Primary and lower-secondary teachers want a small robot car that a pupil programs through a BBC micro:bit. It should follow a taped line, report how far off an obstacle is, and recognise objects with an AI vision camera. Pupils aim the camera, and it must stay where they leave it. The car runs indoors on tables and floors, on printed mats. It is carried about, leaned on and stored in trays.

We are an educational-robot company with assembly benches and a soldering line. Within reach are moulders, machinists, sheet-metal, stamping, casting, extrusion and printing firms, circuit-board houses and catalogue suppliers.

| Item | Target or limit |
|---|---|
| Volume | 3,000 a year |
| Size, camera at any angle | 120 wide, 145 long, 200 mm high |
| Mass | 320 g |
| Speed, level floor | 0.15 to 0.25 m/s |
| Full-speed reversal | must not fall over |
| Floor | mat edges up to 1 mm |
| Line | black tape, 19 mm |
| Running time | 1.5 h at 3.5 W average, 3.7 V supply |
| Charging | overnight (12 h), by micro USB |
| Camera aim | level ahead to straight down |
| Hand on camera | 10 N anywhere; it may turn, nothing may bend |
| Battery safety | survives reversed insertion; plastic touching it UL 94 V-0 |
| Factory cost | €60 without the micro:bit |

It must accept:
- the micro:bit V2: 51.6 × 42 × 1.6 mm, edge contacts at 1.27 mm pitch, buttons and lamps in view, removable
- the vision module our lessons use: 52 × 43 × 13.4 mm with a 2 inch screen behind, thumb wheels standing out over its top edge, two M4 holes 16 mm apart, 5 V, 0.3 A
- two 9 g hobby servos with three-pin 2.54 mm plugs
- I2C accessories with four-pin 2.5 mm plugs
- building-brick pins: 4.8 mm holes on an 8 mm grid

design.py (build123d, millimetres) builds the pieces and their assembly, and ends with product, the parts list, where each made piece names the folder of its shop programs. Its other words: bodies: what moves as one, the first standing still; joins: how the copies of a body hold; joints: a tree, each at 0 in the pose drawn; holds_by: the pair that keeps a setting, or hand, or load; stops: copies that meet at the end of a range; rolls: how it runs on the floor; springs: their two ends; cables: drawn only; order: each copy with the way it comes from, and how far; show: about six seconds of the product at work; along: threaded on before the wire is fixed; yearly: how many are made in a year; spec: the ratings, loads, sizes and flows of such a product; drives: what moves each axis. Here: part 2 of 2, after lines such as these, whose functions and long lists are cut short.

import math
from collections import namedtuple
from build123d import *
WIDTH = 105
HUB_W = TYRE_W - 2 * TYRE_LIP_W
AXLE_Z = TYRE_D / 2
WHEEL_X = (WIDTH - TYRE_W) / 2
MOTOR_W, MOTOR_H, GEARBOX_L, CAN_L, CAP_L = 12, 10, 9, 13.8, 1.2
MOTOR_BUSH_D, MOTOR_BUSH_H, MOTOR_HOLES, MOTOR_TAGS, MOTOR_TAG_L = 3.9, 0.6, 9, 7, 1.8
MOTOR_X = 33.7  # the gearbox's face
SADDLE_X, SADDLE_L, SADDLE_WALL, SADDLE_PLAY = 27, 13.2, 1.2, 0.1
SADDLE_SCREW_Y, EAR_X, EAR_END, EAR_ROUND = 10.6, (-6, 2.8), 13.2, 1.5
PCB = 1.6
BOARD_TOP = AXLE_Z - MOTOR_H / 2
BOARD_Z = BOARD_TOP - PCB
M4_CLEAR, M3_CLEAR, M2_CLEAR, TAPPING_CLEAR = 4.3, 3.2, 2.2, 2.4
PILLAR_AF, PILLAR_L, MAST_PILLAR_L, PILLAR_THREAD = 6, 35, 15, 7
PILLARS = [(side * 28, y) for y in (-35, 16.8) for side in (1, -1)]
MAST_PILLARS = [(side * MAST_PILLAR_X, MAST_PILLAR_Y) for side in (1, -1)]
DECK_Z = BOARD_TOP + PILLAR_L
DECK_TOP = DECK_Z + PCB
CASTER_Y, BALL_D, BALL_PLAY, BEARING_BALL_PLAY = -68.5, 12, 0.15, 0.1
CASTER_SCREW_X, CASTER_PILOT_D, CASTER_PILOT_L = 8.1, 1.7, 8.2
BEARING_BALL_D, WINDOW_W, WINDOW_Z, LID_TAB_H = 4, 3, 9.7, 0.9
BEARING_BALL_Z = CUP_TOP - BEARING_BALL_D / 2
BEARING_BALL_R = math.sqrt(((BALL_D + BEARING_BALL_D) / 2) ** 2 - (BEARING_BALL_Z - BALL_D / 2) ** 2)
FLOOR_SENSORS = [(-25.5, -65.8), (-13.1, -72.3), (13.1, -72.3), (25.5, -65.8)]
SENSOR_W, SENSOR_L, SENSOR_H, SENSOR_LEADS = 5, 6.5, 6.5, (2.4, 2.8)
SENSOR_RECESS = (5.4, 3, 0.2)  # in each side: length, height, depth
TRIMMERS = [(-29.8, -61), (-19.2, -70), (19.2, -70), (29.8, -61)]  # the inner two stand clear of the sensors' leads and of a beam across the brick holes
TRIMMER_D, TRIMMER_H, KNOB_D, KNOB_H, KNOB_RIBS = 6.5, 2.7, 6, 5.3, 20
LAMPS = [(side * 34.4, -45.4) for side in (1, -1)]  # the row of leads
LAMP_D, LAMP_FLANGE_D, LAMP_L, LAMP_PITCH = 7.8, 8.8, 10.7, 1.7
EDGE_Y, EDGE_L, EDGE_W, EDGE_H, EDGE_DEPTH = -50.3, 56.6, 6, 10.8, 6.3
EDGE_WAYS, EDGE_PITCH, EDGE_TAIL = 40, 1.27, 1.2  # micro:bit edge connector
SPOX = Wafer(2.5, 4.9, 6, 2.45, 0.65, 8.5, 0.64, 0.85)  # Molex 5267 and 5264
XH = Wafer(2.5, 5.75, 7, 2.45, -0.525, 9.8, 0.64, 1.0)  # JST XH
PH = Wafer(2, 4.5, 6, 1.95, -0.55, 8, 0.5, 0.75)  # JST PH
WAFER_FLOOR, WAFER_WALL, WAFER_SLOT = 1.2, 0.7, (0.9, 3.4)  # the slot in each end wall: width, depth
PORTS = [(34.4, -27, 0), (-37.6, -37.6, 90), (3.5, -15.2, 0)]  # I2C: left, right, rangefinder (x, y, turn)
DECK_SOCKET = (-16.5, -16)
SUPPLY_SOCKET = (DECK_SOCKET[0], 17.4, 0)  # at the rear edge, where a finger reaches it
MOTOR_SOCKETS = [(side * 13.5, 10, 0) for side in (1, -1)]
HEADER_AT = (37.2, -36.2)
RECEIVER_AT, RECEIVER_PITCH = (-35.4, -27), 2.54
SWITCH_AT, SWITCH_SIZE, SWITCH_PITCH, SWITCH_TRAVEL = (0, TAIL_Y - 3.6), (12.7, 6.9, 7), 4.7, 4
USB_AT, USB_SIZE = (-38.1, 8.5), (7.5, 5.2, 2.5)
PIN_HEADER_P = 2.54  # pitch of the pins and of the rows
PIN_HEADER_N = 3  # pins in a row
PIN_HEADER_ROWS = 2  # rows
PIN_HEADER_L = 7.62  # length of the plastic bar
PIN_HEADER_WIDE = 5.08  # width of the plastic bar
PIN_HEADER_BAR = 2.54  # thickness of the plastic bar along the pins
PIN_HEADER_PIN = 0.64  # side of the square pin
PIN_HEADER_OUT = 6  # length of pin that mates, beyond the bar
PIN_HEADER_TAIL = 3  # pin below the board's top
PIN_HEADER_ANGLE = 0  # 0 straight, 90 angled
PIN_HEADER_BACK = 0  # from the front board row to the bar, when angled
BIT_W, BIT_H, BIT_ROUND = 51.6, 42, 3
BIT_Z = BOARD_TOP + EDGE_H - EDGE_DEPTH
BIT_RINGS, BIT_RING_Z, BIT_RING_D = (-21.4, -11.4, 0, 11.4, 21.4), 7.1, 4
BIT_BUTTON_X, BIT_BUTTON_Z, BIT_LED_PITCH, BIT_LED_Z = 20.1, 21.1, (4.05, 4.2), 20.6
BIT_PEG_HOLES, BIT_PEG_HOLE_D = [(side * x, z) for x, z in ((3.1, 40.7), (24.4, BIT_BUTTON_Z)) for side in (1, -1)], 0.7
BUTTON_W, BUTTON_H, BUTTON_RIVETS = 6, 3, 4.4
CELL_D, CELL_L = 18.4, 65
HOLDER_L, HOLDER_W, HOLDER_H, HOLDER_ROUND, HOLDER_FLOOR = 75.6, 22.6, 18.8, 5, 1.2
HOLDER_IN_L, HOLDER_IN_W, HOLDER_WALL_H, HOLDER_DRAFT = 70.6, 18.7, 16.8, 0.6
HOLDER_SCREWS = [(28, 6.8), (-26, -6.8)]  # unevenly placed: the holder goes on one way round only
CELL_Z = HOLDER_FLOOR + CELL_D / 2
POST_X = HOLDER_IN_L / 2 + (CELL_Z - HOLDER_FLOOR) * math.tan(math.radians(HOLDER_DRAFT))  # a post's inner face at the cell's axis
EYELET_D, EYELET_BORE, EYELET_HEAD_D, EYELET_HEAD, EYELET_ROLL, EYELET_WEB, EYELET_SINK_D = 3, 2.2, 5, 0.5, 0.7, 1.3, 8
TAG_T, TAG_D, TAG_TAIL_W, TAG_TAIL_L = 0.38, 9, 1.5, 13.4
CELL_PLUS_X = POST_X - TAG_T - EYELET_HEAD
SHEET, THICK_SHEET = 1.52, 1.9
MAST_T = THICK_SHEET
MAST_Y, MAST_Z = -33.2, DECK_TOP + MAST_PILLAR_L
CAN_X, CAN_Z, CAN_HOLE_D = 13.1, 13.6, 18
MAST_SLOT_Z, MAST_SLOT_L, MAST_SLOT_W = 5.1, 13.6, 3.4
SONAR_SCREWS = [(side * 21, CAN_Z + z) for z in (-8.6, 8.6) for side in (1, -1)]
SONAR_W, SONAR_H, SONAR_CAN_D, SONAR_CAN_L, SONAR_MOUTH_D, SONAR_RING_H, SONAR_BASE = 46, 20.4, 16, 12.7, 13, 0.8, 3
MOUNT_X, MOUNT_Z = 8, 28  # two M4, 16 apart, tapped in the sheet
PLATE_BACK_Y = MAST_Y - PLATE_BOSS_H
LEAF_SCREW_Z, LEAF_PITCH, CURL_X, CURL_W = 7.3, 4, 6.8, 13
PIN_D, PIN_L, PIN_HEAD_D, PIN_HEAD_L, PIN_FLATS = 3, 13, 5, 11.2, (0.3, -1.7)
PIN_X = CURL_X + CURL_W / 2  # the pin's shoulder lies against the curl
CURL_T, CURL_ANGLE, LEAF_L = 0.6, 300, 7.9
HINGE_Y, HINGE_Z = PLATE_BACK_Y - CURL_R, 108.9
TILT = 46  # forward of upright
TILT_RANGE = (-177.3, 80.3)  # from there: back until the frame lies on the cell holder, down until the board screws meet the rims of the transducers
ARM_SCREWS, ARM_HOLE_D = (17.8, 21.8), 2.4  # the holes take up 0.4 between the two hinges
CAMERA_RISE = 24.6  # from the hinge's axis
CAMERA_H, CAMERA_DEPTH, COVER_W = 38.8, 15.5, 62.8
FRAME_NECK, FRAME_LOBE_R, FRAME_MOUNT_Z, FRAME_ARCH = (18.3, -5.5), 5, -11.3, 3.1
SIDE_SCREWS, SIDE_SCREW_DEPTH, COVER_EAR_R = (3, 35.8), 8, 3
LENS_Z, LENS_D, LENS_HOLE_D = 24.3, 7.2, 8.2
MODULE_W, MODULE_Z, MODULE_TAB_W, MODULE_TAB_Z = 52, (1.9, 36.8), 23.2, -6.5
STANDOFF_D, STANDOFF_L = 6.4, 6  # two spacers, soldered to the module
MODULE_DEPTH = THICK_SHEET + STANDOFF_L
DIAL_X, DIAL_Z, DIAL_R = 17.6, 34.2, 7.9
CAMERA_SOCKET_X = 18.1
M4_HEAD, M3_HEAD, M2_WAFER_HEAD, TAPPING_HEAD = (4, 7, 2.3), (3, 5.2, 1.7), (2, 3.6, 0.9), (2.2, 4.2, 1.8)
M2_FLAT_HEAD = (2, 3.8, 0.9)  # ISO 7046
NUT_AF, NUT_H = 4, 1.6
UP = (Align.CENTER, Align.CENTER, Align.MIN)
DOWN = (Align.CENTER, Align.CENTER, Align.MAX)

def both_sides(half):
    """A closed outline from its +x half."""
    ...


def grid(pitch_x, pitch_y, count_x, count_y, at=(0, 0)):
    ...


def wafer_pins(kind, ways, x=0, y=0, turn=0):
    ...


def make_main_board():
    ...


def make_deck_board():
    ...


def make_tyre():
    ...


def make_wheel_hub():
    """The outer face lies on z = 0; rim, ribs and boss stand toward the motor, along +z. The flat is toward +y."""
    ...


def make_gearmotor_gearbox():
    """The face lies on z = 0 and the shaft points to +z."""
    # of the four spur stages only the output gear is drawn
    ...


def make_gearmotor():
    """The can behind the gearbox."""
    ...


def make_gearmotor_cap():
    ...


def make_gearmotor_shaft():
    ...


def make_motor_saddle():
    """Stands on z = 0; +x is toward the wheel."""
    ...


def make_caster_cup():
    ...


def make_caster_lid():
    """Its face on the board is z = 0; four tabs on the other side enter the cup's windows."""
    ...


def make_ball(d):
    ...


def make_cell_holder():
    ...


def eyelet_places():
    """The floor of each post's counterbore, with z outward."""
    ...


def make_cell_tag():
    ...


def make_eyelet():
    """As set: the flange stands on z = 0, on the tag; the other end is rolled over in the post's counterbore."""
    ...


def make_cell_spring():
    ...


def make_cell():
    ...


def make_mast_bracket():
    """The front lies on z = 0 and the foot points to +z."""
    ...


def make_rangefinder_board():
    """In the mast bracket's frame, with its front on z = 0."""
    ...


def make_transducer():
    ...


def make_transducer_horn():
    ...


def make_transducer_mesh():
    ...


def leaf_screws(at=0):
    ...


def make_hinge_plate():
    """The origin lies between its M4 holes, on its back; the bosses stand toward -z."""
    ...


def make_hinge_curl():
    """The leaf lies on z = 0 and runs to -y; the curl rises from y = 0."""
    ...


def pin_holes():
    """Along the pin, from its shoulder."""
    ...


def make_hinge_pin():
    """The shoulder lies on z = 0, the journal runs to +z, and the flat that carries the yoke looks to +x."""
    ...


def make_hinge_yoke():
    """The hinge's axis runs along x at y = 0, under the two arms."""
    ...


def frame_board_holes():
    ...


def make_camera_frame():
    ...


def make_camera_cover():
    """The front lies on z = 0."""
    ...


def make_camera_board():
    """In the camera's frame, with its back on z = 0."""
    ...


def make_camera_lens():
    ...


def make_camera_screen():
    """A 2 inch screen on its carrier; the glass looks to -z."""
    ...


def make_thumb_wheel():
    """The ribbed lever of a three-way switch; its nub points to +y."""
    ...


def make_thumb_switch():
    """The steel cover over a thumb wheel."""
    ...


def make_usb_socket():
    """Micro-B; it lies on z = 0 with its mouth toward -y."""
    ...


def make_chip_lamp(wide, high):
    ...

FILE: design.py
# ---------------------------------------------------------------- controller

def make_controller():
    """The contact edge lies on y = 0 and the face with the lamps on z = 0, looking to +z."""
    with BuildPart() as board:
        with BuildSketch() as outline:
            Rectangle(BIT_W, BIT_H, align=(Align.CENTER, Align.MIN))
            fillet(outline.vertices().group_by(Axis.Y)[-1], BIT_ROUND)
            chamfer(outline.vertices().group_by(Axis.Y)[0], 1)
            with Locations(*((x, BIT_RING_Z) for x in BIT_RINGS)):
                Circle(BIT_RING_D / 2, mode=Mode.SUBTRACT)
            with Locations(*BIT_PEG_HOLES):
                Circle(BIT_PEG_HOLE_D / 2, mode=Mode.SUBTRACT)
        extrude(amount=-PCB)
        with Locations((0, 0, -PCB)):
            for x, y, size in ((12, 27, 7), (-12, 25, 5), (17, 14, 2), (-15, 14, 3)):
                with Locations((x, y)):
                    Box(size, size, 0.9, align=DOWN)  # processors and sensors
            with Locations((0, 19)):
                Box(10, 10, 1.8, align=DOWN)  # speaker
            with Locations((-10, BIT_H - 3.2)):
                Box(6, 6, 3.2, align=DOWN)  # reset button
    return board.part


def make_controller_battery_socket():
    with BuildPart() as socket:
        Box(7.9, 6, 4.8, align=UP)
        with Locations((0, 1, 2.6)):
            Box(6, 5, 3.2, mode=Mode.SUBTRACT)
    return socket.part


def make_button_case():
    with BuildPart() as case:
        Box(BUTTON_W, BUTTON_W, BUTTON_H, align=UP)
        fillet(case.edges().filter_by(Axis.Z), 0.3)
        with Locations((0, 0, BUTTON_H)), GridLocations(BUTTON_RIVETS, BUTTON_RIVETS, 2, 2):
            Cone(0.45, 0.3, 0.25, align=UP)  # rivets of the cover plate
        with GridLocations(4.5, 6.6, 2, 2):
            Box(0.6, 1, 1.2, align=UP)  # legs
    return case.part


def make_button_cap():
    with BuildPart() as cap:
        Cylinder(1.7, 1, align=UP)
        fillet(cap.edges().filter_by(GeomType.CIRCLE).sort_by(Axis.Z)[-1], 0.2)
    return cap.part


# ---------------------------------------------------------------- parts on the boards; each seats on z = 0

def make_edge_socket():
    with BuildPart() as socket:
        Box(EDGE_L, EDGE_W, EDGE_H, align=UP)
        with Locations((0, 0, EDGE_H)):
            Box(BIT_W + 0.3, PCB - 0.04, EDGE_DEPTH, align=DOWN, mode=Mode.SUBTRACT)  # its contacts grip the 1.6 card
        chamfer(socket.faces().sort_by(Axis.Z)[-1].inner_wires()[0].edges(), 0.5)
    return socket.part


def make_edge_socket_tails():
    with BuildPart() as tails:
        with GridLocations(EDGE_PITCH, EDGE_W + EDGE_TAIL, EDGE_WAYS, 2):
            Box(0.45, EDGE_TAIL, 0.5, align=UP)
    return tails.part


def make_floor_sensor():
    with BuildPart() as sensor:
        Box(SENSOR_W, SENSOR_L, SENSOR_H, align=UP)
        long, high, deep = SENSOR_RECESS
        with Locations((0, 0, SENSOR_H / 2)), GridLocations(SENSOR_W, 0, 2, 1):
            Box(2 * deep, long, high, mode=Mode.SUBTRACT)
        with Locations((0, 0, SENSOR_H)), GridLocations(0, SENSOR_LEADS[1], 1, 2):
            Cone(1.1, 0.6, 0.3, align=UP)  # lenses of emitter and receiver
        with GridLocations(*SENSOR_LEADS, 2, 2):
            Cylinder(0.3, PCB + 1.2, align=DOWN)
    return sensor.part


def make_trimmer():
    with BuildPart() as trimmer:
        Cylinder(TRIMMER_D / 2, TRIMMER_H, align=UP)
        with Locations((0, 0, 0.8)):
            Cylinder(1.55, TRIMMER_H, align=UP, mode=Mode.SUBTRACT)
    return trimmer.part


def make_trimmer_knob():
    with BuildPart() as knob:
        with BuildSketch(Plane.XY.offset(TRIMMER_H + 0.1)):
            Circle(KNOB_D / 2)
            with PolarLocations(KNOB_D / 2, KNOB_RIBS):
                Rectangle(0.6, 0.35, mode=Mode.SUBTRACT)
        extrude(amount=KNOB_H)
        with Locations((0, 0, TRIMMER_H + 0.1 + KNOB_H)):
            Box(0.7, 4.2, 1, align=DOWN, mode=Mode.SUBTRACT)  # screwdriver slot
        with Locations((0, 0, 0.8)):
            Cylinder(1.5, TRIMMER_H, align=UP)
    return knob.part


def make_head_lamp():
    """It lies on its flange and looks to -y; the leads turn down at y = 0."""
    with BuildPart() as lamp:
        with Locations(Location((0, -1.2, LAMP_FLANGE_D / 2), (90, 0, 0))):
            Cylinder(LAMP_FLANGE_D / 2, 1.4, align=UP)
            Cylinder(LAMP_D / 2, LAMP_L, align=UP)
        fillet(lamp.edges().filter_by(GeomType.CIRCLE).sort_by(Axis.Y)[0], LAMP_D / 2 - 0.2)
        with Locations((0, 0, LAMP_FLANGE_D / 2 + 0.25)), GridLocations(LAMP_PITCH, 0, 4, 1):
            Box(0.5, 0.5, LAMP_FLANGE_D / 2 + PCB + 1.2, align=DOWN)
            Box(0.5, 1.5, 0.5, align=(Align.CENTER, Align.MAX, Align.MAX))
    return lamp.part


def wafer_length(kind, ways):
    return (ways - 1) * kind.pitch + 2 * kind.end


def make_wafer(kind, ways, tails=True):
    """A keyed socket, with its pins along x."""
    long = wafer_length(kind, ways)
    with BuildPart() as wafer:
        with Locations((0, kind.offset)):
            Box(long, kind.wide, kind.high, align=UP)
            with Locations((0, 0, WAFER_FLOOR)):
                Box(long - 2 * WAFER_WALL, kind.wide - 2 * WAFER_WALL, kind.high, align=UP, mode=Mode.SUBTRACT)
            with Locations((0, 0, kind.high)):
                Box(long, *WAFER_SLOT, align=DOWN, mode=Mode.SUBTRACT)
        with Locations((0, kind.offset + kind.wide / 2, WAFER_FLOOR + 1)):
            Box(1.4, 2, kind.high, align=UP, mode=Mode.SUBTRACT)  # keyway
        with Locations(*wafer_pins(kind, ways)):
            Cylinder(kind.pin / 2, kind.high - 0.6, align=UP)
            if tails:
                Cylinder(kind.pin / 2, PCB + 1.4, align=DOWN)
    return wafer.part


def make_plug(kind, ways):
    """As it sits in its socket."""
    walls, high = 2 * WAFER_WALL - 0.04, kind.plug_top - WAFER_FLOOR
    with BuildPart() as plug:
        with Locations((0, kind.offset, WAFER_FLOOR)):
            Box(wafer_length(kind, ways) - walls, kind.wide - walls, high, align=UP)
        with Locations((0, kind.offset + kind.wide / 2 - 0.5, WAFER_FLOOR + 1.2)):
            Box(1.1, 0.8, high - 1.2, align=UP)  # key
        with Locations(*wafer_pins(kind, ways)):
            Cylinder(kind.pin / 2, kind.high, align=UP, mode=Mode.SUBTRACT)
    return plug.part


def pin_header_helper():
    # the pins; those of an angled header run up from the board, then out along +x
    ys = [(n - (PIN_HEADER_N - 1) / 2) * PIN_HEADER_P for n in range(PIN_HEADER_N)]
    edge = (PIN_HEADER_WIDE - (PIN_HEADER_ROWS - 1) * PIN_HEADER_P) / 2
    with BuildPart() as pins:
        for k in range(PIN_HEADER_ROWS):
            rise = PIN_HEADER_ANGLE / 90 * (edge + k * PIN_HEADER_P) + PIN_HEADER_PIN / 2
            with Locations(*[(-k * PIN_HEADER_P, y, -PIN_HEADER_TAIL) for y in ys]):
                Box(PIN_HEADER_PIN, PIN_HEADER_PIN, PIN_HEADER_TAIL + rise, align=(Align.CENTER, Align.CENTER, Align.MIN))
            start = -PIN_HEADER_ANGLE / 90 * k * PIN_HEADER_P - PIN_HEADER_PIN / 2
            with Locations(Location((0, 0, PIN_HEADER_ANGLE / 90 * edge), (0, PIN_HEADER_ANGLE, 0))):
                with Locations(*[(-k * PIN_HEADER_P, y, start) for y in ys]):
                    Box(PIN_HEADER_PIN, PIN_HEADER_PIN, PIN_HEADER_BACK + PIN_HEADER_BAR + PIN_HEADER_OUT - start, align=(Align.CENTER, Align.CENTER, Align.MIN))
    return pins.part


def make_pin_header_bar():
    edge = (PIN_HEADER_WIDE - (PIN_HEADER_ROWS - 1) * PIN_HEADER_P) / 2
    with BuildPart() as bar:
        with Locations(Location((0, 0, PIN_HEADER_ANGLE / 90 * edge), (0, PIN_HEADER_ANGLE, 0))):
            with Locations((edge - PIN_HEADER_WIDE / 2, 0, PIN_HEADER_BACK + PIN_HEADER_BAR / 2)):
                Box(PIN_HEADER_WIDE, PIN_HEADER_L, PIN_HEADER_BAR)
            notches = [(x, (n - PIN_HEADER_N / 2) * PIN_HEADER_P, PIN_HEADER_BACK + PIN_HEADER_BAR / 2) for n in range(1, PIN_HEADER_N) for x in (edge, edge - PIN_HEADER_WIDE)]
            with Locations(*[Location(at, (0, 0, 45)) for at in notches]):
                Box(PIN_HEADER_P / 4, PIN_HEADER_P / 4, PIN_HEADER_BAR + 1, mode=Mode.SUBTRACT)  # where the strip snaps
        add(pin_header_helper(), mode=Mode.SUBTRACT)
    return bar.part


def make_pin_header_pins():
    return pin_header_helper()


def make_infrared_receiver():
    """It looks to +z."""
    with BuildPart() as receiver:
        Box(6.9, 5, 5.6, align=UP)
        with Locations((0, 0, 5.6)):
            Cylinder(2.2, 2.6, align=UP)
        fillet(receiver.edges().filter_by(GeomType.CIRCLE).sort_by(Axis.Z)[-1], 2)
        with GridLocations(RECEIVER_PITCH, 0, 3, 1):
            Box(0.5, 0.4, PCB + 1.2, align=DOWN)
    return receiver.part


def make_power_switch():
    with BuildPart() as switch:
        Box(*SWITCH_SIZE, align=UP)
        with Locations((0, 0, SWITCH_SIZE[2])):
            Box(4 + SWITCH_TRAVEL + 0.1, 3.2, 1, align=DOWN, mode=Mode.SUBTRACT)
        with GridLocations(SWITCH_PITCH, 0, 3, 1):
            Box(1.2, 0.6, 3.2, align=DOWN)
    return switch.part


def make_switch_lever():
    with BuildPart() as lever:
        with Locations((-SWITCH_TRAVEL / 2, 0, SWITCH_SIZE[2] - 1)):
            Box(4, 3, 5.5, align=UP)
    return lever.part


# ---------------------------------------------------------------- fasteners

def make_screw(head, length):
    thread, across, high = head
    with BuildPart() as screw:
        Cylinder(across / 2, high, align=UP)
        fillet(screw.edges().filter_by(GeomType.CIRCLE).sort_by(Axis.Z)[-1], high * 0.6)
        Cylinder(thread / 2, length, align=DOWN)
        chamfer(screw.edges().filter_by(GeomType.CIRCLE).sort_by(Axis.Z)[0], thread * 0.08)
        for plane in (Plane.XZ, Plane.YZ):
            with BuildSketch(plane):
                Polygon(*both_sides([(across * 0.08, high * 0.2), (across * 0.29, high)]), align=None)
            extrude(amount=across * 0.06, both=True, mode=Mode.SUBTRACT)  # cross recess
    return screw.part


def make_countersunk_screw(head, length):
    thread, across, high = head
    with BuildPart() as screw:
        Cone(thread / 2, across / 2, high, align=DOWN)
        Cylinder(thread / 2, length, align=DOWN)
        for plane in (Plane.XZ, Plane.YZ):
            with BuildSketch(plane):
                Polygon(*both_sides([(across * 0.08, -high), (across * 0.27, 0)]), align=None)
            extrude(amount=across * 0.06, both=True, mode=Mode.SUBTRACT)  # cross recess
    return screw.part


def make_nut():
    with BuildPart() as nut:
        with BuildSketch():
            RegularPolygon(NUT_AF / 2, 6, major_radius=False)
            Circle(1, mode=Mode.SUBTRACT)
        extrude(amount=NUT_H)
    return nut.part


def make_standoff():
    with BuildPart() as standoff:
        Cylinder(STANDOFF_D / 2, STANDOFF_L, align=UP)
        Cylinder(M4_CLEAR / 2, STANDOFF_L, align=UP, mode=Mode.SUBTRACT)
    return standoff.part


def make_pillar(length):
    with BuildPart() as pillar:
        with BuildSketch():
            RegularPolygon(PILLAR_AF / 2, 6, major_radius=False)
        extrude(amount=length)
        with Locations((0, 0, 0), (0, 0, length)):
            Cylinder(2, 2 * PILLAR_THREAD, mode=Mode.SUBTRACT)
    return pillar.part


# ---------------------------------------------------------------- where things stand

FLIP = Rot(0, 180, 0)
SIDES = [Rot(0, 0, 0), Rot(0, 0, 180)]  # left, right
ON_AXLE = Location(Plane((0, 0, AXLE_Z), x_dir=(0, 1, 0), z_dir=(1, 0, 0)))
MOTORS = [side * ON_AXLE * Pos(0, 0, MOTOR_X) for side in SIDES]
WHEELS = [side * ON_AXLE * Pos(0, 0, WHEEL_X) for side in SIDES]
ON_BOARD, UNDER_BOARD = Pos(0, 0, BOARD_TOP), Pos(0, 0, BOARD_Z)
ON_DECK, UNDER_DECK = Pos(0, 0, DECK_TOP), Pos(0, 0, DECK_Z)
BIT = Location((0, EDGE_Y - PCB / 2, BIT_Z), (90, 0, 0))
MAST = Location(Plane((0, MAST_Y, MAST_Z), x_dir=(-1, 0, 0), z_dir=(0, 1, 0)))
SONAR = MAST * Pos(0, 0, MAST_T)
PLATE = Location((0, PLATE_BACK_Y, MAST_Z + MOUNT_Z), (90, 0, 0))
HINGE = Location((0, HINGE_Y, HINGE_Z), (90 + TILT, 0, 0))
YOKE = HINGE * Pos(0, 0, PIN_FLATS[0])
CAMERA = YOKE * Pos(0, CAMERA_RISE, THICK_SHEET)
MODULE = CAMERA * Pos(0, 0, MODULE_DEPTH + PCB)
PORT_PLACES = [ON_BOARD * Location((x, y, 0), (0, 0, turn)) for x, y, turn in PORTS]
HEADER = ON_BOARD * Pos(HEADER_AT[0] + PIN_HEADER_P / 2, HEADER_AT[1])
SONAR_SOCKET = SONAR * Pos(0, MAST_SLOT_Z, PCB)
CAMERA_SOCKET = MODULE * Location((CAMERA_SOCKET_X, MODULE_Z[0] + SPOX.high, SPOX.wide / 2 + SPOX.offset), (90, 0, 180))
DECK_OUTLET = UNDER_DECK * Pos(*DECK_SOCKET) * Rot(180, 0, 0)
SUPPLY_INLET, *MOTOR_OUTLETS = (ON_BOARD * Location((x, y, 0), (0, 0, turn)) for x, y, turn in (SUPPLY_SOCKET, *MOTOR_SOCKETS))
SIGNAL_PLUGS = [PORT_PLACES[2], SONAR_SOCKET, PORT_PLACES[1], CAMERA_SOCKET]


def point(place, x=0, y=0, z=0):
    return list((place * Pos(x, y, z)).position)


def way(place, x=0, y=0, z=1):
    return list((place * Pos(x, y, z)).position - place.position)


if __name__ == "__main__":
    gearmotor, gearbox, motor_cap, motor_shaft, saddle = make_gearmotor(), make_gearmotor_gearbox(), make_gearmotor_cap(), make_gearmotor_shaft(), make_motor_saddle()
    hub, tyre, bearing_ball = make_wheel_hub(), make_tyre(), make_ball(BEARING_BALL_D)
    sensor, trimmer, knob, lamp = make_floor_sensor(), make_trimmer(), make_trimmer_knob(), make_head_lamp()
    port, signal_plug, bare_port, motor_socket, motor_plug = make_wafer(SPOX, 4), make_plug(SPOX, 4), make_wafer(SPOX, 4, tails=False), make_wafer(PH, 2), make_plug(PH, 2)
    button, button_cap, matrix_lamp, fill_lamp, usb = make_button_case(), make_button_cap(), make_chip_lamp(0.9, 1.7), make_chip_lamp(3, 2), make_usb_socket()
    tag, eyelet, transducer, horn, mesh = make_cell_tag(), make_eyelet(), make_transducer(), make_transducer_horn(), make_transducer_mesh()
    curl, pin, thumb_wheel, thumb_switch = make_hinge_curl(), make_hinge_pin(), make_thumb_wheel(), make_thumb_switch()
    pillar, mast_pillar, standoff = make_pillar(PILLAR_L), make_pillar(MAST_PILLAR_L), make_standoff()
    m4x6, m4x8, m4x10 = (make_screw(M4_HEAD, length) for length in (6, 8, 10))
    leaf_screw, sonar_screw, m2x4 = (make_screw(M2_WAFER_HEAD, length) for length in (2.5, 3.5, 4))
    m3x4, saddle_screw, tapping, holder_screw, nut = make_screw(M3_HEAD, 4), make_screw(TAPPING_HEAD, 6.5), make_screw(TAPPING_HEAD, 9.5), make_countersunk_screw(M2_FLAT_HEAD, 5), make_nut()
    mounts, dials, cans = grid(2 * MOUNT_X, 0, 2, 1), grid(2 * DIAL_X, 0, 2, 1, (0, DIAL_Z)), grid(2 * CAN_X, 0, 2, 1, (0, CAN_Z))
    buttons, saddle_screws = grid(2 * BIT_BUTTON_X, 0, 2, 1, (0, BIT_BUTTON_Z)), [side * Pos(SADDLE_X, y) for side in SIDES for y in (-SADDLE_SCREW_Y, SADDLE_SCREW_Y)]
    assembly = Compound(children=[
        UNDER_BOARD * make_main_board(),  # Main board-1
        ON_BOARD * Pos(0, EDGE_Y) * make_edge_socket(),  # Edge socket-1
        ON_BOARD * Pos(0, EDGE_Y) * make_edge_socket_tails(),  # Edge socket tails-1
        *[UNDER_BOARD * Pos(*at) * FLIP * sensor for at in FLOOR_SENSORS],  # Floor sensor
        *[ON_BOARD * Pos(*at) * trimmer for at in TRIMMERS],  # Trimmer
        *[ON_BOARD * Pos(*at) * knob for at in TRIMMERS],  # Trimmer knob
        *[ON_BOARD * Pos(*at) * lamp for at in LAMPS],  # Head lamp
        *[place * port for place in PORT_PLACES],  # Port socket
        SUPPLY_INLET * make_wafer(XH, 2),  # Supply socket-1
        *[place * motor_socket for place in MOTOR_OUTLETS],  # Motor socket
        HEADER * make_pin_header_bar(),  # Servo header-1
        HEADER * make_pin_header_pins(),  # Servo header pins-1
        ON_BOARD * Pos(*RECEIVER_AT) * make_infrared_receiver(),  # Infrared receiver-1
        ON_BOARD * Pos(*SWITCH_AT) * make_power_switch(),  # Power switch-1
        ON_BOARD * Pos(*SWITCH_AT) * make_switch_lever(),  # Power switch lever-1
        Pos(0, CASTER_Y, 0) * make_caster_cup(),  # Caster cup-1
        UNDER_BOARD * Pos(0, CASTER_Y) * FLIP * make_caster_lid(),  # Caster lid-1
        Pos(0, CASTER_Y, BALL_D / 2) * make_ball(BALL_D),  # Caster ball-1
        *[Pos(0, CASTER_Y, BEARING_BALL_Z) * place * bearing_ball for place in PolarLocations(BEARING_BALL_R, 4, 45)],  # Bearing ball
        *[ON_BOARD * Pos(x, CASTER_Y) * tapping for x in (-CASTER_SCREW_X, CASTER_SCREW_X)],  # Caster screw
        *[place * gearmotor for place in MOTORS],  # Gearmotor
        *[place * gearbox for place in MOTORS],  # Gearmotor gearbox
        *[place * motor_cap for place in MOTORS],  # Gearmotor cap
        *[place * motor_shaft for place in MOTORS],  # Gearmotor shaft
        *[side * ON_BOARD * Pos(SADDLE_X, 0) * saddle for side in SIDES],  # Motor saddle
        *[UNDER_BOARD * place * FLIP * saddle_screw for place in saddle_screws],  # Saddle screw
        *[ON_DECK * Pos(x, y, HOLDER_FLOOR) * holder_screw for x, y in HOLDER_SCREWS],  # Holder screw
        *[UNDER_DECK * Pos(*at) * FLIP * nut for at in HOLDER_SCREWS],  # Nut M2
        *[place * Pos(0, 0, HUB_W / 2) * FLIP * hub for place in WHEELS],  # Wheel hub
        *[place * tyre for place in WHEELS],  # Tyre
        *[ON_BOARD * Pos(*at) * pillar for at in PILLARS],  # Deck pillar
        *[ON_DECK * Pos(*at) * mast_pillar for at in MAST_PILLARS],  # Mast pillar
        *[UNDER_BOARD * Pos(*at) * FLIP * m4x6 for at in PILLARS],  # Screw M4x6
        *[ON_DECK * Pos(*at) * m4x6 for at in PILLARS],  # Screw M4x6
        *[UNDER_DECK * Pos(*at) * FLIP * m4x6 for at in MAST_PILLARS],  # Screw M4x6
        *[Pos(x, y, MAST_Z + MAST_T) * m4x6 for x, y in MAST_PILLARS],  # Screw M4x6
        *[CAMERA * Pos(x, FRAME_MOUNT_Z, THICK_SHEET) * m4x6 for x, _ in mounts],  # Screw M4x6
        *[PLATE * Pos(x, 0, THICK_SHEET) * m4x8 for x, _ in mounts],  # Screw M4x8
        ON_DECK * FLIP * make_deck_board(),  # Deck board-1
        UNDER_DECK * Pos(*USB_AT) * FLIP * Rot(0, 0, 90) * usb,  # Charging socket-1
        DECK_OUTLET * make_wafer(SPOX, 2),  # Power socket-1
        ON_DECK * make_cell_holder(),  # Cell holder-1
        *[ON_DECK * side * Location((POST_X, 0, CELL_Z), (0, HOLDER_DRAFT, 0)) * Rot(90, -90, 0) * tag for side in SIDES],  # Cell tag
        *[ON_DECK * place * Pos(0, 0, -EYELET_WEB - TAG_T) * FLIP * eyelet for place in eyelet_places()],  # Eyelet
        ON_DECK * Location((TAG_T - POST_X, 0, CELL_Z), (0, 90, 0)) * make_cell_spring(),  # Cell spring-1
        ON_DECK * Location((CELL_PLUS_X - CELL_L, 0, CELL_Z), (0, 90, 0)) * make_cell(),  # Cell-1
        BIT * make_controller(),  # Controller-1
        *[BIT * Pos(*at) * button for at in buttons],  # Controller button
        *[BIT * Pos(x, y, BUTTON_H) * button_cap for x, y in buttons],  # Controller button cap
        *[BIT * Pos(*at) * matrix_lamp for at in grid(*BIT_LED_PITCH, 5, 5, (0, BIT_LED_Z))],  # Controller LED
        BIT * Location((0, BIT_H - 1.9, -PCB), (180, 0, 0)) * usb,  # Controller USB socket-1
        BIT * Pos(-19.5, BIT_H - 3, -PCB) * FLIP * make_controller_battery_socket(),  # Controller battery socket-1
        MAST * make_mast_bracket(),  # Mast bracket-1
        SONAR * make_rangefinder_board(),  # Rangefinder board-1
        *[SONAR * Pos(*at) * FLIP * transducer for at in cans],  # Rangefinder transducer
        *[SONAR * Pos(x, y, -SONAR_BASE) * FLIP * horn for x, y in cans],  # Rangefinder horn
        *[SONAR * Location((x, y, SONAR_RING_H - SONAR_CAN_L), (0, 180, 45)) * mesh for x, y in cans],  # Rangefinder mesh
        SONAR_SOCKET * bare_port,  # Rangefinder socket-1
        *[SONAR * Pos(x, y, PCB) * sonar_screw for x, y in SONAR_SCREWS],  # Screw M2x3.5
        *[YOKE * Pos(side * x, 0, THICK_SHEET) * m2x4 for side in (1, -1) for x in ARM_SCREWS],  # Screw M2x4
        PLATE * make_hinge_plate(),  # Hinge plate-1
        *[Location((x, PLATE_BACK_Y + CURL_T, HINGE_Z), (90, 0, 0)) * curl for x in (CURL_X, -CURL_X)],  # Hinge curl
        *[PLATE * Pos(x, y, -CURL_T) * FLIP * leaf_screw for at in (CURL_X, -CURL_X) for x, y in leaf_screws(at)],  # Screw M2x2.5
        *[HINGE * side * Location((PIN_X, 0, 0), (0, -90, 0)) * pin for side in SIDES],  # Hinge pin
        YOKE * make_hinge_yoke(),  # Hinge yoke-1
        CAMERA * make_camera_frame(),  # Camera frame-1
        CAMERA * Pos(0, 0, CAMERA_DEPTH) * FLIP * make_camera_cover(),  # Camera cover-1
        *[CAMERA * Location((side * COVER_W / 2, y, SIDE_SCREW_DEPTH), (0, side * 90, 0)) * m3x4 for side in (1, -1) for y in SIDE_SCREWS],  # Cover screw
        *[CAMERA * Pos(x, y, THICK_SHEET) * standoff for x, y in frame_board_holes()],  # Camera standoff
        *[MODULE * Pos(*at) * m4x10 for at in frame_board_holes()],  # Screw M4x10
        MODULE * Pos(0, 0, -PCB) * make_camera_board(),  # Camera board-1
        MODULE * Pos(0, LENS_Z) * make_camera_lens(),  # Camera lens-1
        MODULE * Pos(0, CAMERA_H / 2, -PCB) * make_camera_screen(),  # Camera screen-1
        *[MODULE * Pos(*at) * thumb_wheel for at in dials],  # Camera thumb wheel
        *[MODULE * Pos(*at) * thumb_switch for at in dials],  # Camera thumb switch
        *[MODULE * Pos(x, 21.8) * fill_lamp for x in (-19, 19)],  # Camera fill LED
        MODULE * Pos(-19.8, MODULE_Z[0] + 2.4) * usb,  # Camera USB socket-1
        CAMERA_SOCKET * bare_port,  # Camera socket-1
        *[place * signal_plug for place in SIGNAL_PLUGS],  # Signal plug
        DECK_OUTLET * make_plug(SPOX, 2),  # Power plug-1
        SUPPLY_INLET * make_plug(XH, 2),  # Supply plug-1
        *[place * motor_plug for place in MOTOR_OUTLETS],  # Motor plug
    ])


def copies(name, first, last=None):
    """Copies first to last; with one number, that many."""
    return [f"{name}-{k}" for k in (range(first, last + 1) if last else range(1, first + 1))]


def made(folder, material, finish, **more):
    return {"folder": folder, "material": material, "finish": finish, **more}


def bought(name, material, finish, grams, **more):
    return {"bought": name, "material": material, "finish": finish, "grams": grams, **more}


def thread(d, start, end, male=False):
    return {"male": male, "d": d, "pitch": {2: 0.4, 3: 0.5, 4: 0.7}[d], "from": list(start), "to": list(end)}


def screw(head, length, kind, grams, finish="nickel"):
    return bought(f"cross recessed {kind} head screw M{head[0]}x{length}, with locking patch", "steel", finish, grams, threads=[thread(head[0], (0, 0, 0), (0, 0, -length), male=True)])

def pillar_threads(length):
    return [thread(4, (0, 0, 0), (0, 0, PILLAR_THREAD)), thread(4, (0, 0, length), (0, 0, length - PILLAR_THREAD))]


def put(names, come_from, travel=20, **more):
    return {"put": [names] if isinstance(names, str) else names, "from": list(come_from), "travel": travel, **more}


def lead(d, finish, *through):
    return {"d": d, "finish": finish, "through": [[body, place, list(heading)] for body, place, heading in through]}


ABOVE, BELOW, FRONT, BEHIND, LEFT, RIGHT = (0, 0, 1), (0, 0, -1), (0, -1, 0), (0, 1, 0), (1, 0, 0), (-1, 0, 0)
LENS_WAY = way(CAMERA)
N20 = "micro metal gear motor N20, 3.7 V, 110:1, 91 rpm, 0.71 A stalled"
TORQUE_HINGE = "torque hinge, curl type, 3 mm pin, 0.06 N m, preset and greased"
MICROBIT = "BBC micro:bit V2 controller module, 3 V 0.3 A"
RANGEFINDER = "ultrasonic rangefinder module, 40 kHz, RGB lit, I2C, 5 V 0.05 A"
VISION = "AI vision camera module, 2 MP, with 2 inch screen, I2C, 5 V 0.3 A"
EDGE_CONNECTOR = "micro:bit edge connector, 80 way, upright, SMD"
TRIMMER = "trimmer potentiometer 10k, 6 mm, with knurled knob, SMD"
SLIDE_SWITCH = "slide switch SPDT, 12.7 x 6.9, 4 mm travel, 3 A"
PIN_HEADER = "pin header 2x3, 2.54 mm pitch, straight"
ALUMINIUM, ANODISED = "aluminium 5052-H32", "#2a2a2c anodised aluminium"
BLACK, WHITE = "#232325 plastic", "white plastic"
CONTROLLER = ["Controller-1", *copies("Controller button", 2), *copies("Controller button cap", 2), *copies("Controller LED", 25), "Controller USB socket-1", "Controller battery socket-1"]
SONAR_UNIT = ["Rangefinder board-1", *copies("Rangefinder transducer", 2), *copies("Rangefinder horn", 2), *copies("Rangefinder mesh", 2), "Rangefinder socket-1"]
CAMERA_UNIT = ["Camera board-1", "Camera lens-1", "Camera screen-1", *copies("Camera thumb wheel", 2), *copies("Camera thumb switch", 2), *copies("Camera fill LED", 2), "Camera USB socket-1", "Camera socket-1",
               *copies("Camera standoff", 2)]
MOTOR_UNIT = ("Gearmotor", "Gearmotor gearbox", "Gearmotor cap", "Gearmotor shaft")
WHEEL_NAMES = ("left wheel", "right wheel")


def plug_end(place, kind=SPOX, x=0):
    """Where a wire leaves its plug."""
    return point(place, x, kind.offset, kind.plug_top)


def supply_leads():
    """Red and black wire from the deck's plug back over the motor to the main board's, with slack that lets either be drawn."""
    (x, front, high), (_, rear, low) = plug_end(DECK_OUTLET), plug_end(SUPPLY_INLET, XH)
    bend = 5
    course = [(front, high, BELOW), (front + 1.5 * bend, high - 2 * bend, BEHIND), (rear - 1.5 * bend, low + 3 * bend, BEHIND), (rear, low + bend, BELOW), (rear, low, BELOW)]
    return [lead(1.3, colour, *(("chassis", [x + side * XH.pitch / 2, y, z], heading) for y, z, heading in course)) for colour, side in (("red pvc", -1), ("black pvc", 1))]


def motor_leads(k):
    """Red and black wire from the tags of motor k, up past its cap and in a bow to its plug, with slack that lifts the plug out of its socket."""
    side, tags, wires = 1 - 2 * k, MOTOR_X - GEARBOX_L - CAN_L - CAP_L - MOTOR_TAG_L / 2, []
    for colour, y, x in (("red pvc", MOTOR_TAGS / 2, -PH.pitch / 2), ("black pvc", -MOTOR_TAGS / 2, PH.pitch / 2)):
        tag, plug = Vector(side * tags, y, AXLE_Z + 0.75), Vector(plug_end(MOTOR_OUTLETS[k], PH, side * x))
        rise, fall = (Vector(end.X, end.Y, plug.Z + PH.high) for end in (tag, plug))
        span = fall - rise
        course = [(tag, ABOVE), (rise, ABOVE), (rise + span / 2 + Vector(ABOVE) * span.length / 2, span.normalized()), (fall, BELOW), (plug, BELOW)]
        wires.append(lead(0.9, colour, *(("chassis", list(place), heading) for place, heading in course)))
    return wires


product = {
    "name": "Micro:bit AI vision robot car",
    "yearly": 3000,
    "pieces": {
        "Main board": made("main_board", "FR4", "#1c1c1e plastic"),
        "Deck board": made("deck_board", "FR4", "#1c1c1e plastic"),
        "Tyre": made("tyre", "rubber NR", "black rubber"),
        "Wheel hub": made("wheel_hub", "ABS", WHITE),
        "Motor saddle": made("motor_saddle", "ABS", "#d4d4d6 plastic"),
        "Caster cup": made("caster_cup", "acetal (POM)", WHITE),
        "Caster lid": made("caster_lid", "acetal (POM)", WHITE),
        "Cell holder": made("cell_holder", "ABS V0", BLACK),
        "Cell tag": made("cell_tag", "brass C260", "nickel"),
        "Cell spring": made("cell_spring", "spring steel", "nickel"),
        "Mast bracket": made("mast_bracket", ALUMINIUM, ANODISED),
        "Hinge plate": made("hinge_plate", ALUMINIUM, ANODISED),
        "Hinge yoke": made("hinge_yoke", ALUMINIUM, ANODISED),
        "Camera frame": made("camera_frame", ALUMINIUM, ANODISED),
        "Camera cover": made("camera_cover", ALUMINIUM, ANODISED),
        "Gearmotor": bought(N20, "steel", "zinc steel", 5.5),
        "Gearmotor gearbox": bought(N20, "brass", "brass", 3),
        "Gearmotor cap": bought(N20, "PA6", BLACK, 0.4),
        "Gearmotor shaft": bought(N20, "steel", "steel", 1.1),
        "Hinge curl": bought(TORQUE_HINGE, "stainless spring steel 301", "stainless steel", 1),
        "Hinge pin": bought(TORQUE_HINGE, "stainless steel 420", "stainless steel", 1.4, threads=[thread(2, (PIN_FLATS[0], 0, z), (PIN_FLATS[1], 0, z)) for z in pin_holes()]),
        "Caster ball": {"bought": "BALL 12", "finish": "chrome"},
        "Bearing ball": {"bought": "BALL 4", "finish": "chrome"},
        "Cell": bought("lithium-ion cell 18650, 3.7 V 2.2 Ah", "steel", BLACK, 45),
        "Eyelet": bought("tubular rivet 3 x 0.4 x 3.5, DIN 7340, brass", "brass", "brass", 0.15, set=True),
        "Controller": bought(MICROBIT, "FR4", "#2c2c2e plastic", 7.5, inside="gold"),
        "Controller button": bought(MICROBIT, "steel", "nickel", 0.2),
        "Controller button cap": bought(MICROBIT, "PA6", BLACK, 0.02),
        "Controller LED": bought(MICROBIT, "epoxy", "#f2e08a plastic", 0.002),
        "Controller USB socket": bought(MICROBIT, "steel", "nickel", 0.3),
        "Controller battery socket": bought(MICROBIT, "PA6", WHITE, 0.3),
        "Rangefinder board": bought(RANGEFINDER, "FR4", "#1c1c1e plastic", 4),
        "Rangefinder transducer": bought(RANGEFINDER, "aluminium", "#48484c anodised aluminium", 1.6),
        "Rangefinder horn": bought(RANGEFINDER, "aluminium", "aluminium", 0.5),
        "Rangefinder mesh": bought(RANGEFINDER, "aluminium", "aluminium", 0.15),
        "Rangefinder socket": bought(RANGEFINDER, "PA6", WHITE, 0.4),
        "Camera board": bought(VISION, "FR4", "#1c1c1e plastic", 8),
        "Camera lens": bought(VISION, "PC", BLACK, 0.6),
        "Camera screen": bought(VISION, "glass", "#303034 plastic", 9),
        "Camera thumb wheel": bought(VISION, "PA6", BLACK, 0.2),
        "Camera thumb switch": bought(VISION, "steel", "nickel", 0.3),
        "Camera fill LED": bought(VISION, "epoxy", "#f2e08a plastic", 0.02),
        "Camera USB socket": bought(VISION, "steel", "nickel", 0.3),
        "Camera socket": bought(VISION, "PA6", WHITE, 0.4),
        "Camera standoff": bought(VISION, "brass", "tin", 0.9),
        "Edge socket": bought(EDGE_CONNECTOR, "PA6-GF30", BLACK, 4),
        "Edge socket tails": bought(EDGE_CONNECTOR, "phosphor bronze", "tin", 0.2),
        "Floor sensor": bought("reflective infrared sensor ITR20001", "PC", BLACK, 0.3),
        "Trimmer": bought(TRIMMER, "PBT-GF30", BLACK, 0.25),
        "Trimmer knob": bought(TRIMMER, "PA6", BLACK, 0.15),
        "Head lamp": bought("addressable RGB LED 8 mm, 5 V 0.06 A", "epoxy", "clear", 0.6),
        "Port socket": bought("Molex 5267 socket, 4 way, 2.5 mm, 3 A", "PA6", WHITE, 0.4),
        "Power socket": bought("Molex 5267 socket, 2 way, 2.5 mm, 3 A", "PA6", WHITE, 0.25),
        "Signal plug": bought("Molex 5264 plug, 4 way, 2.5 mm, 3 A", "PA6", WHITE, 0.4),
        "Power plug": bought("Molex 5264 plug, 2 way, 2.5 mm, 3 A", "PA6", WHITE, 0.2),
        "Supply socket": bought("JST XH socket B2B-XH-A, 2 way, 2.5 mm, 3 A", "PA6", WHITE, 0.3),
        "Supply plug": bought("JST XH plug XHP-2, 2 way, 2.5 mm, 3 A", "PA6", WHITE, 0.25),
        "Motor socket": bought("JST PH socket B2B-PH-K, 2 way, 2 mm, 2 A", "PA6", WHITE, 0.15),
        "Motor plug": bought("JST PH plug PHR-2, 2 way, 2 mm, 2 A", "PA6", WHITE, 0.12),
        "Servo header": bought(PIN_HEADER, "PA6", WHITE, 0.12),
        "Servo header pins": bought(PIN_HEADER, "brass", "tin", 0.24),
        "Infrared receiver": bought("infrared receiver 38 kHz, top view", "epoxy", BLACK, 0.4),
        "Power switch": bought(SLIDE_SWITCH, "steel", "zinc steel", 1.6),
        "Power switch lever": bought(SLIDE_SWITCH, "acetal (POM)", BLACK, 0.1),
        "Charging socket": bought("micro USB B socket, SMD, 5 V", "steel", "nickel", 0.3),
        "Deck pillar": bought("hexagon standoff M4 x 35, female-female, 6 across flats, aluminium, black", "aluminium", ANODISED, 2.5, threads=pillar_threads(PILLAR_L)),
        "Mast pillar": bought("hexagon standoff M4 x 15, female-female, 6 across flats, aluminium, black", "aluminium", ANODISED, 0.8, threads=pillar_threads(MAST_PILLAR_L)),
        "Screw M4x6": screw(M4_HEAD, 6, "pan", 1.1),
        "Screw M4x8": screw(M4_HEAD, 8, "pan", 1.25),
        "Screw M4x10": screw(M4_HEAD, 10, "pan", 1.4),
        "Cover screw": screw(M3_HEAD, 4, "pan", 0.4, "blackened steel"),
        "Screw M2x2.5": screw(M2_WAFER_HEAD, 2.5, "wafer", 0.11),
        "Screw M2x3.5": screw(M2_WAFER_HEAD, 3.5, "wafer", 0.13),
        "Screw M2x4": screw(M2_WAFER_HEAD, 4, "wafer", 0.14),
        "Holder screw": bought("cross recessed countersunk screw M2x5, with locking patch", "steel", "nickel", 0.14, threads=[thread(2, (0, 0, -M2_FLAT_HEAD[2]), (0, 0, -5), male=True)]),
        "Nut M2": {"bought": "ISO4032 M2"},
        "Saddle screw": {"bought": "TAPPING 2.2x6.5"},
        "Caster screw": {"bought": "TAPPING 2.2x9.5"},
    },
    "bodies": {
        "chassis": [],
        **{name: [f"Gearmotor shaft-{k}", f"Wheel hub-{k}", f"Tyre-{k}"] for k, name in enumerate(WHEEL_NAMES, 1)},
        "caster ball": ["Caster ball-1"],
        "camera": [*copies("Hinge pin", 2), "Hinge yoke-1", *copies("Screw M2x4", 4), "Camera frame-1", "Camera cover-1", *copies("Cover screw", 4), *copies("Screw M4x10", 2),
                   *copies("Screw M4x6", 13, 14), *CAMERA_UNIT, "Signal plug-4"],
        **{f"knob {k}": [f"Trimmer knob-{k}"] for k in range(1, 5)},
        "switch lever": ["Power switch lever-1"],
    },
    "joins": [
        *([name, "Main board-1", "solder"] for name in ("Edge socket tails-1", *copies("Floor sensor", 4), *copies("Trimmer", 4), *copies("Head lamp", 2), *copies("Port socket", 3), "Supply socket-1",
                                                       *copies("Motor socket", 2), "Servo header pins-1", "Infrared receiver-1", "Power switch-1")),
        *([name, "Deck board-1", "solder"] for name in ("Power socket-1", "Charging socket-1", *copies("Cell tag", 2))),
        ["Cell spring-1", "Cell tag-2", "solder"],
        *([f"Eyelet-{k}", f"Cell tag-{k}", "stake"] for k in (1, 2)),
        ["Cell-1", "Cell holder-1", "snap"],
        ["Servo header pins-1", "Servo header-1", "press"],  # as sold; the pins are drawn size on size
        ["Controller-1", "Edge socket-1", "press"],  # plugged in by hand and gripped by the socket's spring contacts
        *([f"Wheel hub-{k}", f"Gearmotor shaft-{k}", "press"] for k in (1, 2)),
        *([f"Tyre-{k}", f"Wheel hub-{k}", "press"] for k in (1, 2)),  # stretched over the rim, with a lip on each side of it
        # The plugs go in by hand, and are kept by their contacts and friction ramps
        *([f"{name} plug-{k}", f"{name} socket-{k}", "press"] for name, k in (("Power", 1), ("Supply", 1), ("Motor", 1), ("Motor", 2))),
        *([f"Signal plug-{k}", name, "press"] for k, name in enumerate(("Port socket-3", "Rangefinder socket-1", "Port socket-2", "Camera socket-1"), 1)),
    ],
    "joints": [
        *({"name": name, "type": "hinge", "on": "chassis", "moves": name, "at": point(place), "axis": [1, 0, 0]} for name, place in zip(WHEEL_NAMES, MOTORS)),
        {"name": "caster", "type": "ball", "on": "chassis", "moves": "caster ball", "at": [0, CASTER_Y, BALL_D / 2], "axis": [1, 0, 0]},
        {"name": "camera tilt", "type": "hinge", "on": "chassis", "moves": "camera", "at": [0, HINGE_Y, HINGE_Z], "axis": [1, 0, 0], "range": list(TILT_RANGE), "holds_by": ["Hinge curl-1", "Hinge pin-1"]},  # both torque hinges hold alike: 0.12 N m together, against 0.02 of the camera's weight
        *({"name": f"knob {k}", "type": "hinge", "on": "chassis", "moves": f"knob {k}", "at": [x, y, BOARD_TOP], "axis": [0, 0, 1], "range": [-135, 135], "holds_by": [f"Trimmer-{k}", f"Trimmer knob-{k}"]}
          for k, (x, y) in enumerate(TRIMMERS, 1)),
        {"name": "power", "type": "slide", "on": "chassis", "moves": "switch lever", "at": [*SWITCH_AT, BOARD_TOP + SWITCH_SIZE[2]], "axis": [1, 0, 0], "range": [0, SWITCH_TRAVEL], "holds_by": ["Power switch-1", "Power switch lever-1"]},
    ],
    "stops": [{"joint": "camera tilt", "at": TILT_RANGE[0], "between": ["Camera frame-1", "Cell holder-1"]}, {"joint": "camera tilt", "at": TILT_RANGE[1], "between": ["Screw M4x10-2", "Rangefinder mesh-1"]}],
    "drives": [{"joint": name, "by": [f"Gearmotor gearbox-{k}", f"Gearmotor shaft-{k}"], "rated": 0.027, "peak": 0.03, "speed": 546} for k, name in enumerate(WHEEL_NAMES, 1)],
    "rolls": {"along": [0, -1, 0], "wheels": [["left wheel", "Tyre-1"], ["right wheel", "Tyre-2"], ["caster.turn", "Caster ball-1"]]},  # the car also steers, by its wheels' speeds, and the ball rolls every way
    "springs": [{"copy": "Cell spring-1", "from": ["chassis", [TAG_T - POST_X, 0, DECK_TOP + CELL_Z]], "to": ["chassis", [CELL_PLUS_X - CELL_L, 0, DECK_TOP + CELL_Z]]}],
    # Rails:
    #   cell, 3.7 V, 3 A, behind the deck's reverse guard, 4.4 A cut-out and 3 A fuse, cut by the power switch: motors 0.53 + boost converter 1.0 + regulator 0.4 + buzzer 0.1 + servos 0.96
    #   5 V, 0.62 A, from the boost converter: lamps 0.12, and 0.5 through a current-limited switch to the three I2C ports
    #   servos, 3.7 V, 1 A, from the cell rail through a current-limited switch to the header: two 9 g servos, 0.48 A each stalled
    #   3.3 V, 0.4 A, from the regulator, and 3.1 V behind a diode for the controller; USB, 5 V, 0.3 A, to the charger
    # Each motor, 0.23 A rated: one bridge of a DRV8833 on the cell rail, limited to 0.27 A, by a red and a black wire. The bridges brake by shorting the winding; there is no encoder and no stop button.
    # Rangefinder (0.05 A) and camera (0.3 A): 5 V and I2C, each by a four-core lead through the deck's notch. Floor sensors, lamps, buzzer and infrared receiver: tracks of the main board.
    "cables": [
        *supply_leads(),
        *motor_leads(0),
        *motor_leads(1),
        # Both sensor leads run forward under the mast's foot and down through the notch. A loop between the decks lets their plugs be drawn, and pays out as the camera tips.
        lead(2.2, "black pvc", ("chassis", plug_end(SONAR_SOCKET), BEHIND), ("chassis", [0.5, -14.2, 67], BELOW), ("chassis", [1.5, -21.5, 60], FRONT), ("chassis", [2, -31, 60], FRONT), ("chassis", [2, -38.2, DECK_Z + 1], BELOW),
             ("chassis", [2.5, -30.5, 44], BEHIND), ("chassis", [3.5, -22.5, 42], BEHIND), ("chassis", [3.5, -14.5, 34], BELOW), ("chassis", plug_end(PORT_PLACES[2]), BELOW)),
        lead(2.2, "black pvc", ("camera", plug_end(CAMERA_SOCKET), way(CAMERA_SOCKET)), ("camera", point(CAMERA, CAMERA_SOCKET_X, -8.5, 4), way(CAMERA, 0, 0, -1)),
             ("camera", point(CAMERA, CAMERA_SOCKET_X - 1, -9, -6), way(CAMERA, -0.3, -0.2, -1)), ("chassis", [-4, -20, 90], [-0.3, 0.2, -1]), ("chassis", [-5, -14.5, 68], BELOW), ("chassis", [-3.5, -22, 60], FRONT),
             ("chassis", [-2, -31, 60], FRONT), ("chassis", [-2, -38.2, DECK_Z + 1], BELOW), ("chassis", [-5, -32, 42], [-0.6, 1, -0.3]), ("chassis", [-15, -24, 39], RIGHT), ("chassis", [-29.5, -23, 39], RIGHT),
             ("chassis", [-38, -30.5, 34], [0, -1, -0.3]), ("chassis", plug_end(PORT_PLACES[1]), BELOW)),
    ],
    "order": [
        {"put": ["Main board-1"]},
        put(["Edge socket-1", "Edge socket tails-1"], ABOVE),
        *(put([f"Trimmer-{k}", f"Trimmer knob-{k}"], ABOVE) for k in range(1, 5)),
        put(copies("Floor sensor", 4), BELOW),
        put([*copies("Head lamp", 2), *copies("Port socket", 3), "Supply socket-1", *copies("Motor socket", 2), "Infrared receiver-1"], ABOVE),
        put(["Servo header-1", "Servo header pins-1"], ABOVE),
        put(["Power switch-1", "Power switch lever-1"], ABOVE),
        {"group": "caster", "steps": [{"put": ["Caster cup-1"]}, put("Caster ball-1", ABOVE), put(copies("Bearing ball", 4), ABOVE), put("Caster lid-1", ABOVE)]},
        put("@caster", BELOW),
        put(copies("Caster screw", 2), ABOVE),
        *(step for k in (1, 2) for step in ({"group": f"drive {k}", "steps": [{"put": [f"Motor saddle-{k}"]}, put([f"{name}-{k}" for name in MOTOR_UNIT], BELOW)]},
                                            put(f"@drive {k}", ABOVE), put(copies("Saddle screw", 2 * k - 1, 2 * k), BELOW))),
        put(copies("Motor plug", 2), ABOVE),
        put(["Signal plug-1", "Signal plug-3"], ABOVE),  # their leads lie forward over the edge socket until the deck is on
        put(copies("Deck pillar", 4), ABOVE, 40),
        put(copies("Screw M4x6", 4), BELOW),
        {"group": "minus contact", "steps": [{"put": ["Cell tag-2"]}, put("Cell spring-1", LEFT)]},  # soldered before it meets the plastic
        # The eyelets go in from inside, on an anvil, and are rolled over from outside.
        {"group": "holder", "steps": [{"put": ["Cell holder-1"]}, put("Cell tag-1", ABOVE, 25), put("@minus contact", ABOVE, 25), put("Eyelet-1", RIGHT), put("Eyelet-2", LEFT)]},
        {"group": "deck", "steps": [{"put": ["Deck board-1"]}, put(["Charging socket-1", "Power socket-1"], BELOW), put("@holder", ABOVE), put(copies("Holder screw", 2), ABOVE, 25), put(copies("Nut M2", 2), BELOW),
                                    put(copies("Mast pillar", 2), ABOVE), put(copies("Screw M4x6", 9, 10), BELOW), put("Power plug-1", BELOW)]},
        put("@deck", ABOVE, 40),
        put(copies("Screw M4x6", 5, 8), ABOVE),
        put("Supply plug-1", ABOVE, 8),
        {"group": "mast", "steps": [{"put": ["Mast bracket-1"]}, put(SONAR_UNIT, BEHIND, 30), put(copies("Screw M2x3.5", 4), BEHIND)]},
        put("@mast", ABOVE, 30),
        put(copies("Screw M4x6", 11, 12), ABOVE, 35),
        put("Signal plug-2", BEHIND, 6),
        {"group": "hinge", "steps": [{"put": ["Hinge plate-1"]}, *(step for k in (1, 2) for step in (put([f"Hinge curl-{k}", f"Hinge pin-{k}"], BEHIND), put(copies("Screw M2x2.5", 3 * k - 2, 3 * k), BEHIND))),
                                     put("Hinge yoke-1", way(CAMERA, 0, 1, 0.2)), put(copies("Screw M2x4", 4), LENS_WAY)]},
        put("@hinge", FRONT, 30),
        put(copies("Screw M4x8", 2), FRONT),
        {"group": "camera", "steps": [{"put": ["Camera frame-1"]}, put(CAMERA_UNIT, LENS_WAY), put(copies("Screw M4x10", 2), LENS_WAY), put("Camera cover-1", LENS_WAY),
                                      put(copies("Cover screw", 2), LEFT), put(copies("Cover screw", 3, 4), RIGHT)]},
        put("@camera", way(CAMERA, 0, 1, 0.2), 30),
        put(copies("Screw M4x6", 13, 14), LENS_WAY, 10),
        put("Signal plug-4", way(CAMERA_SOCKET), 14),
        *(step for k, side in ((1, LEFT), (2, RIGHT)) for step in ({"group": f"wheel {k}", "steps": [{"put": [f"Wheel hub-{k}"]}, put(f"Tyre-{k}", side)]}, put(f"@wheel {k}", side))),
        put(CONTROLLER, ABOVE, 12),
        put("Cell-1", ABOVE, 25),
    ],
    "show": [
        {"move": {"power": SWITCH_TRAVEL}, "seconds": 0.3},
        {"light": True, "move": {"roll": 200}, "seconds": 1.6},
        {"move": {"camera tilt": -TILT}, "seconds": 1},
        {"move": {"roll": 0}, "seconds": 1.6},
        {"move": {"camera tilt": 30}, "seconds": 1},
        {"move": {"camera tilt": 0}, "seconds": 0.5},
    ],
    "spec": {"size": [WIDTH, 120, None], "grams": 250, "volts": 3.7, "watts": 3.5, "run_hours": 1.5},
}
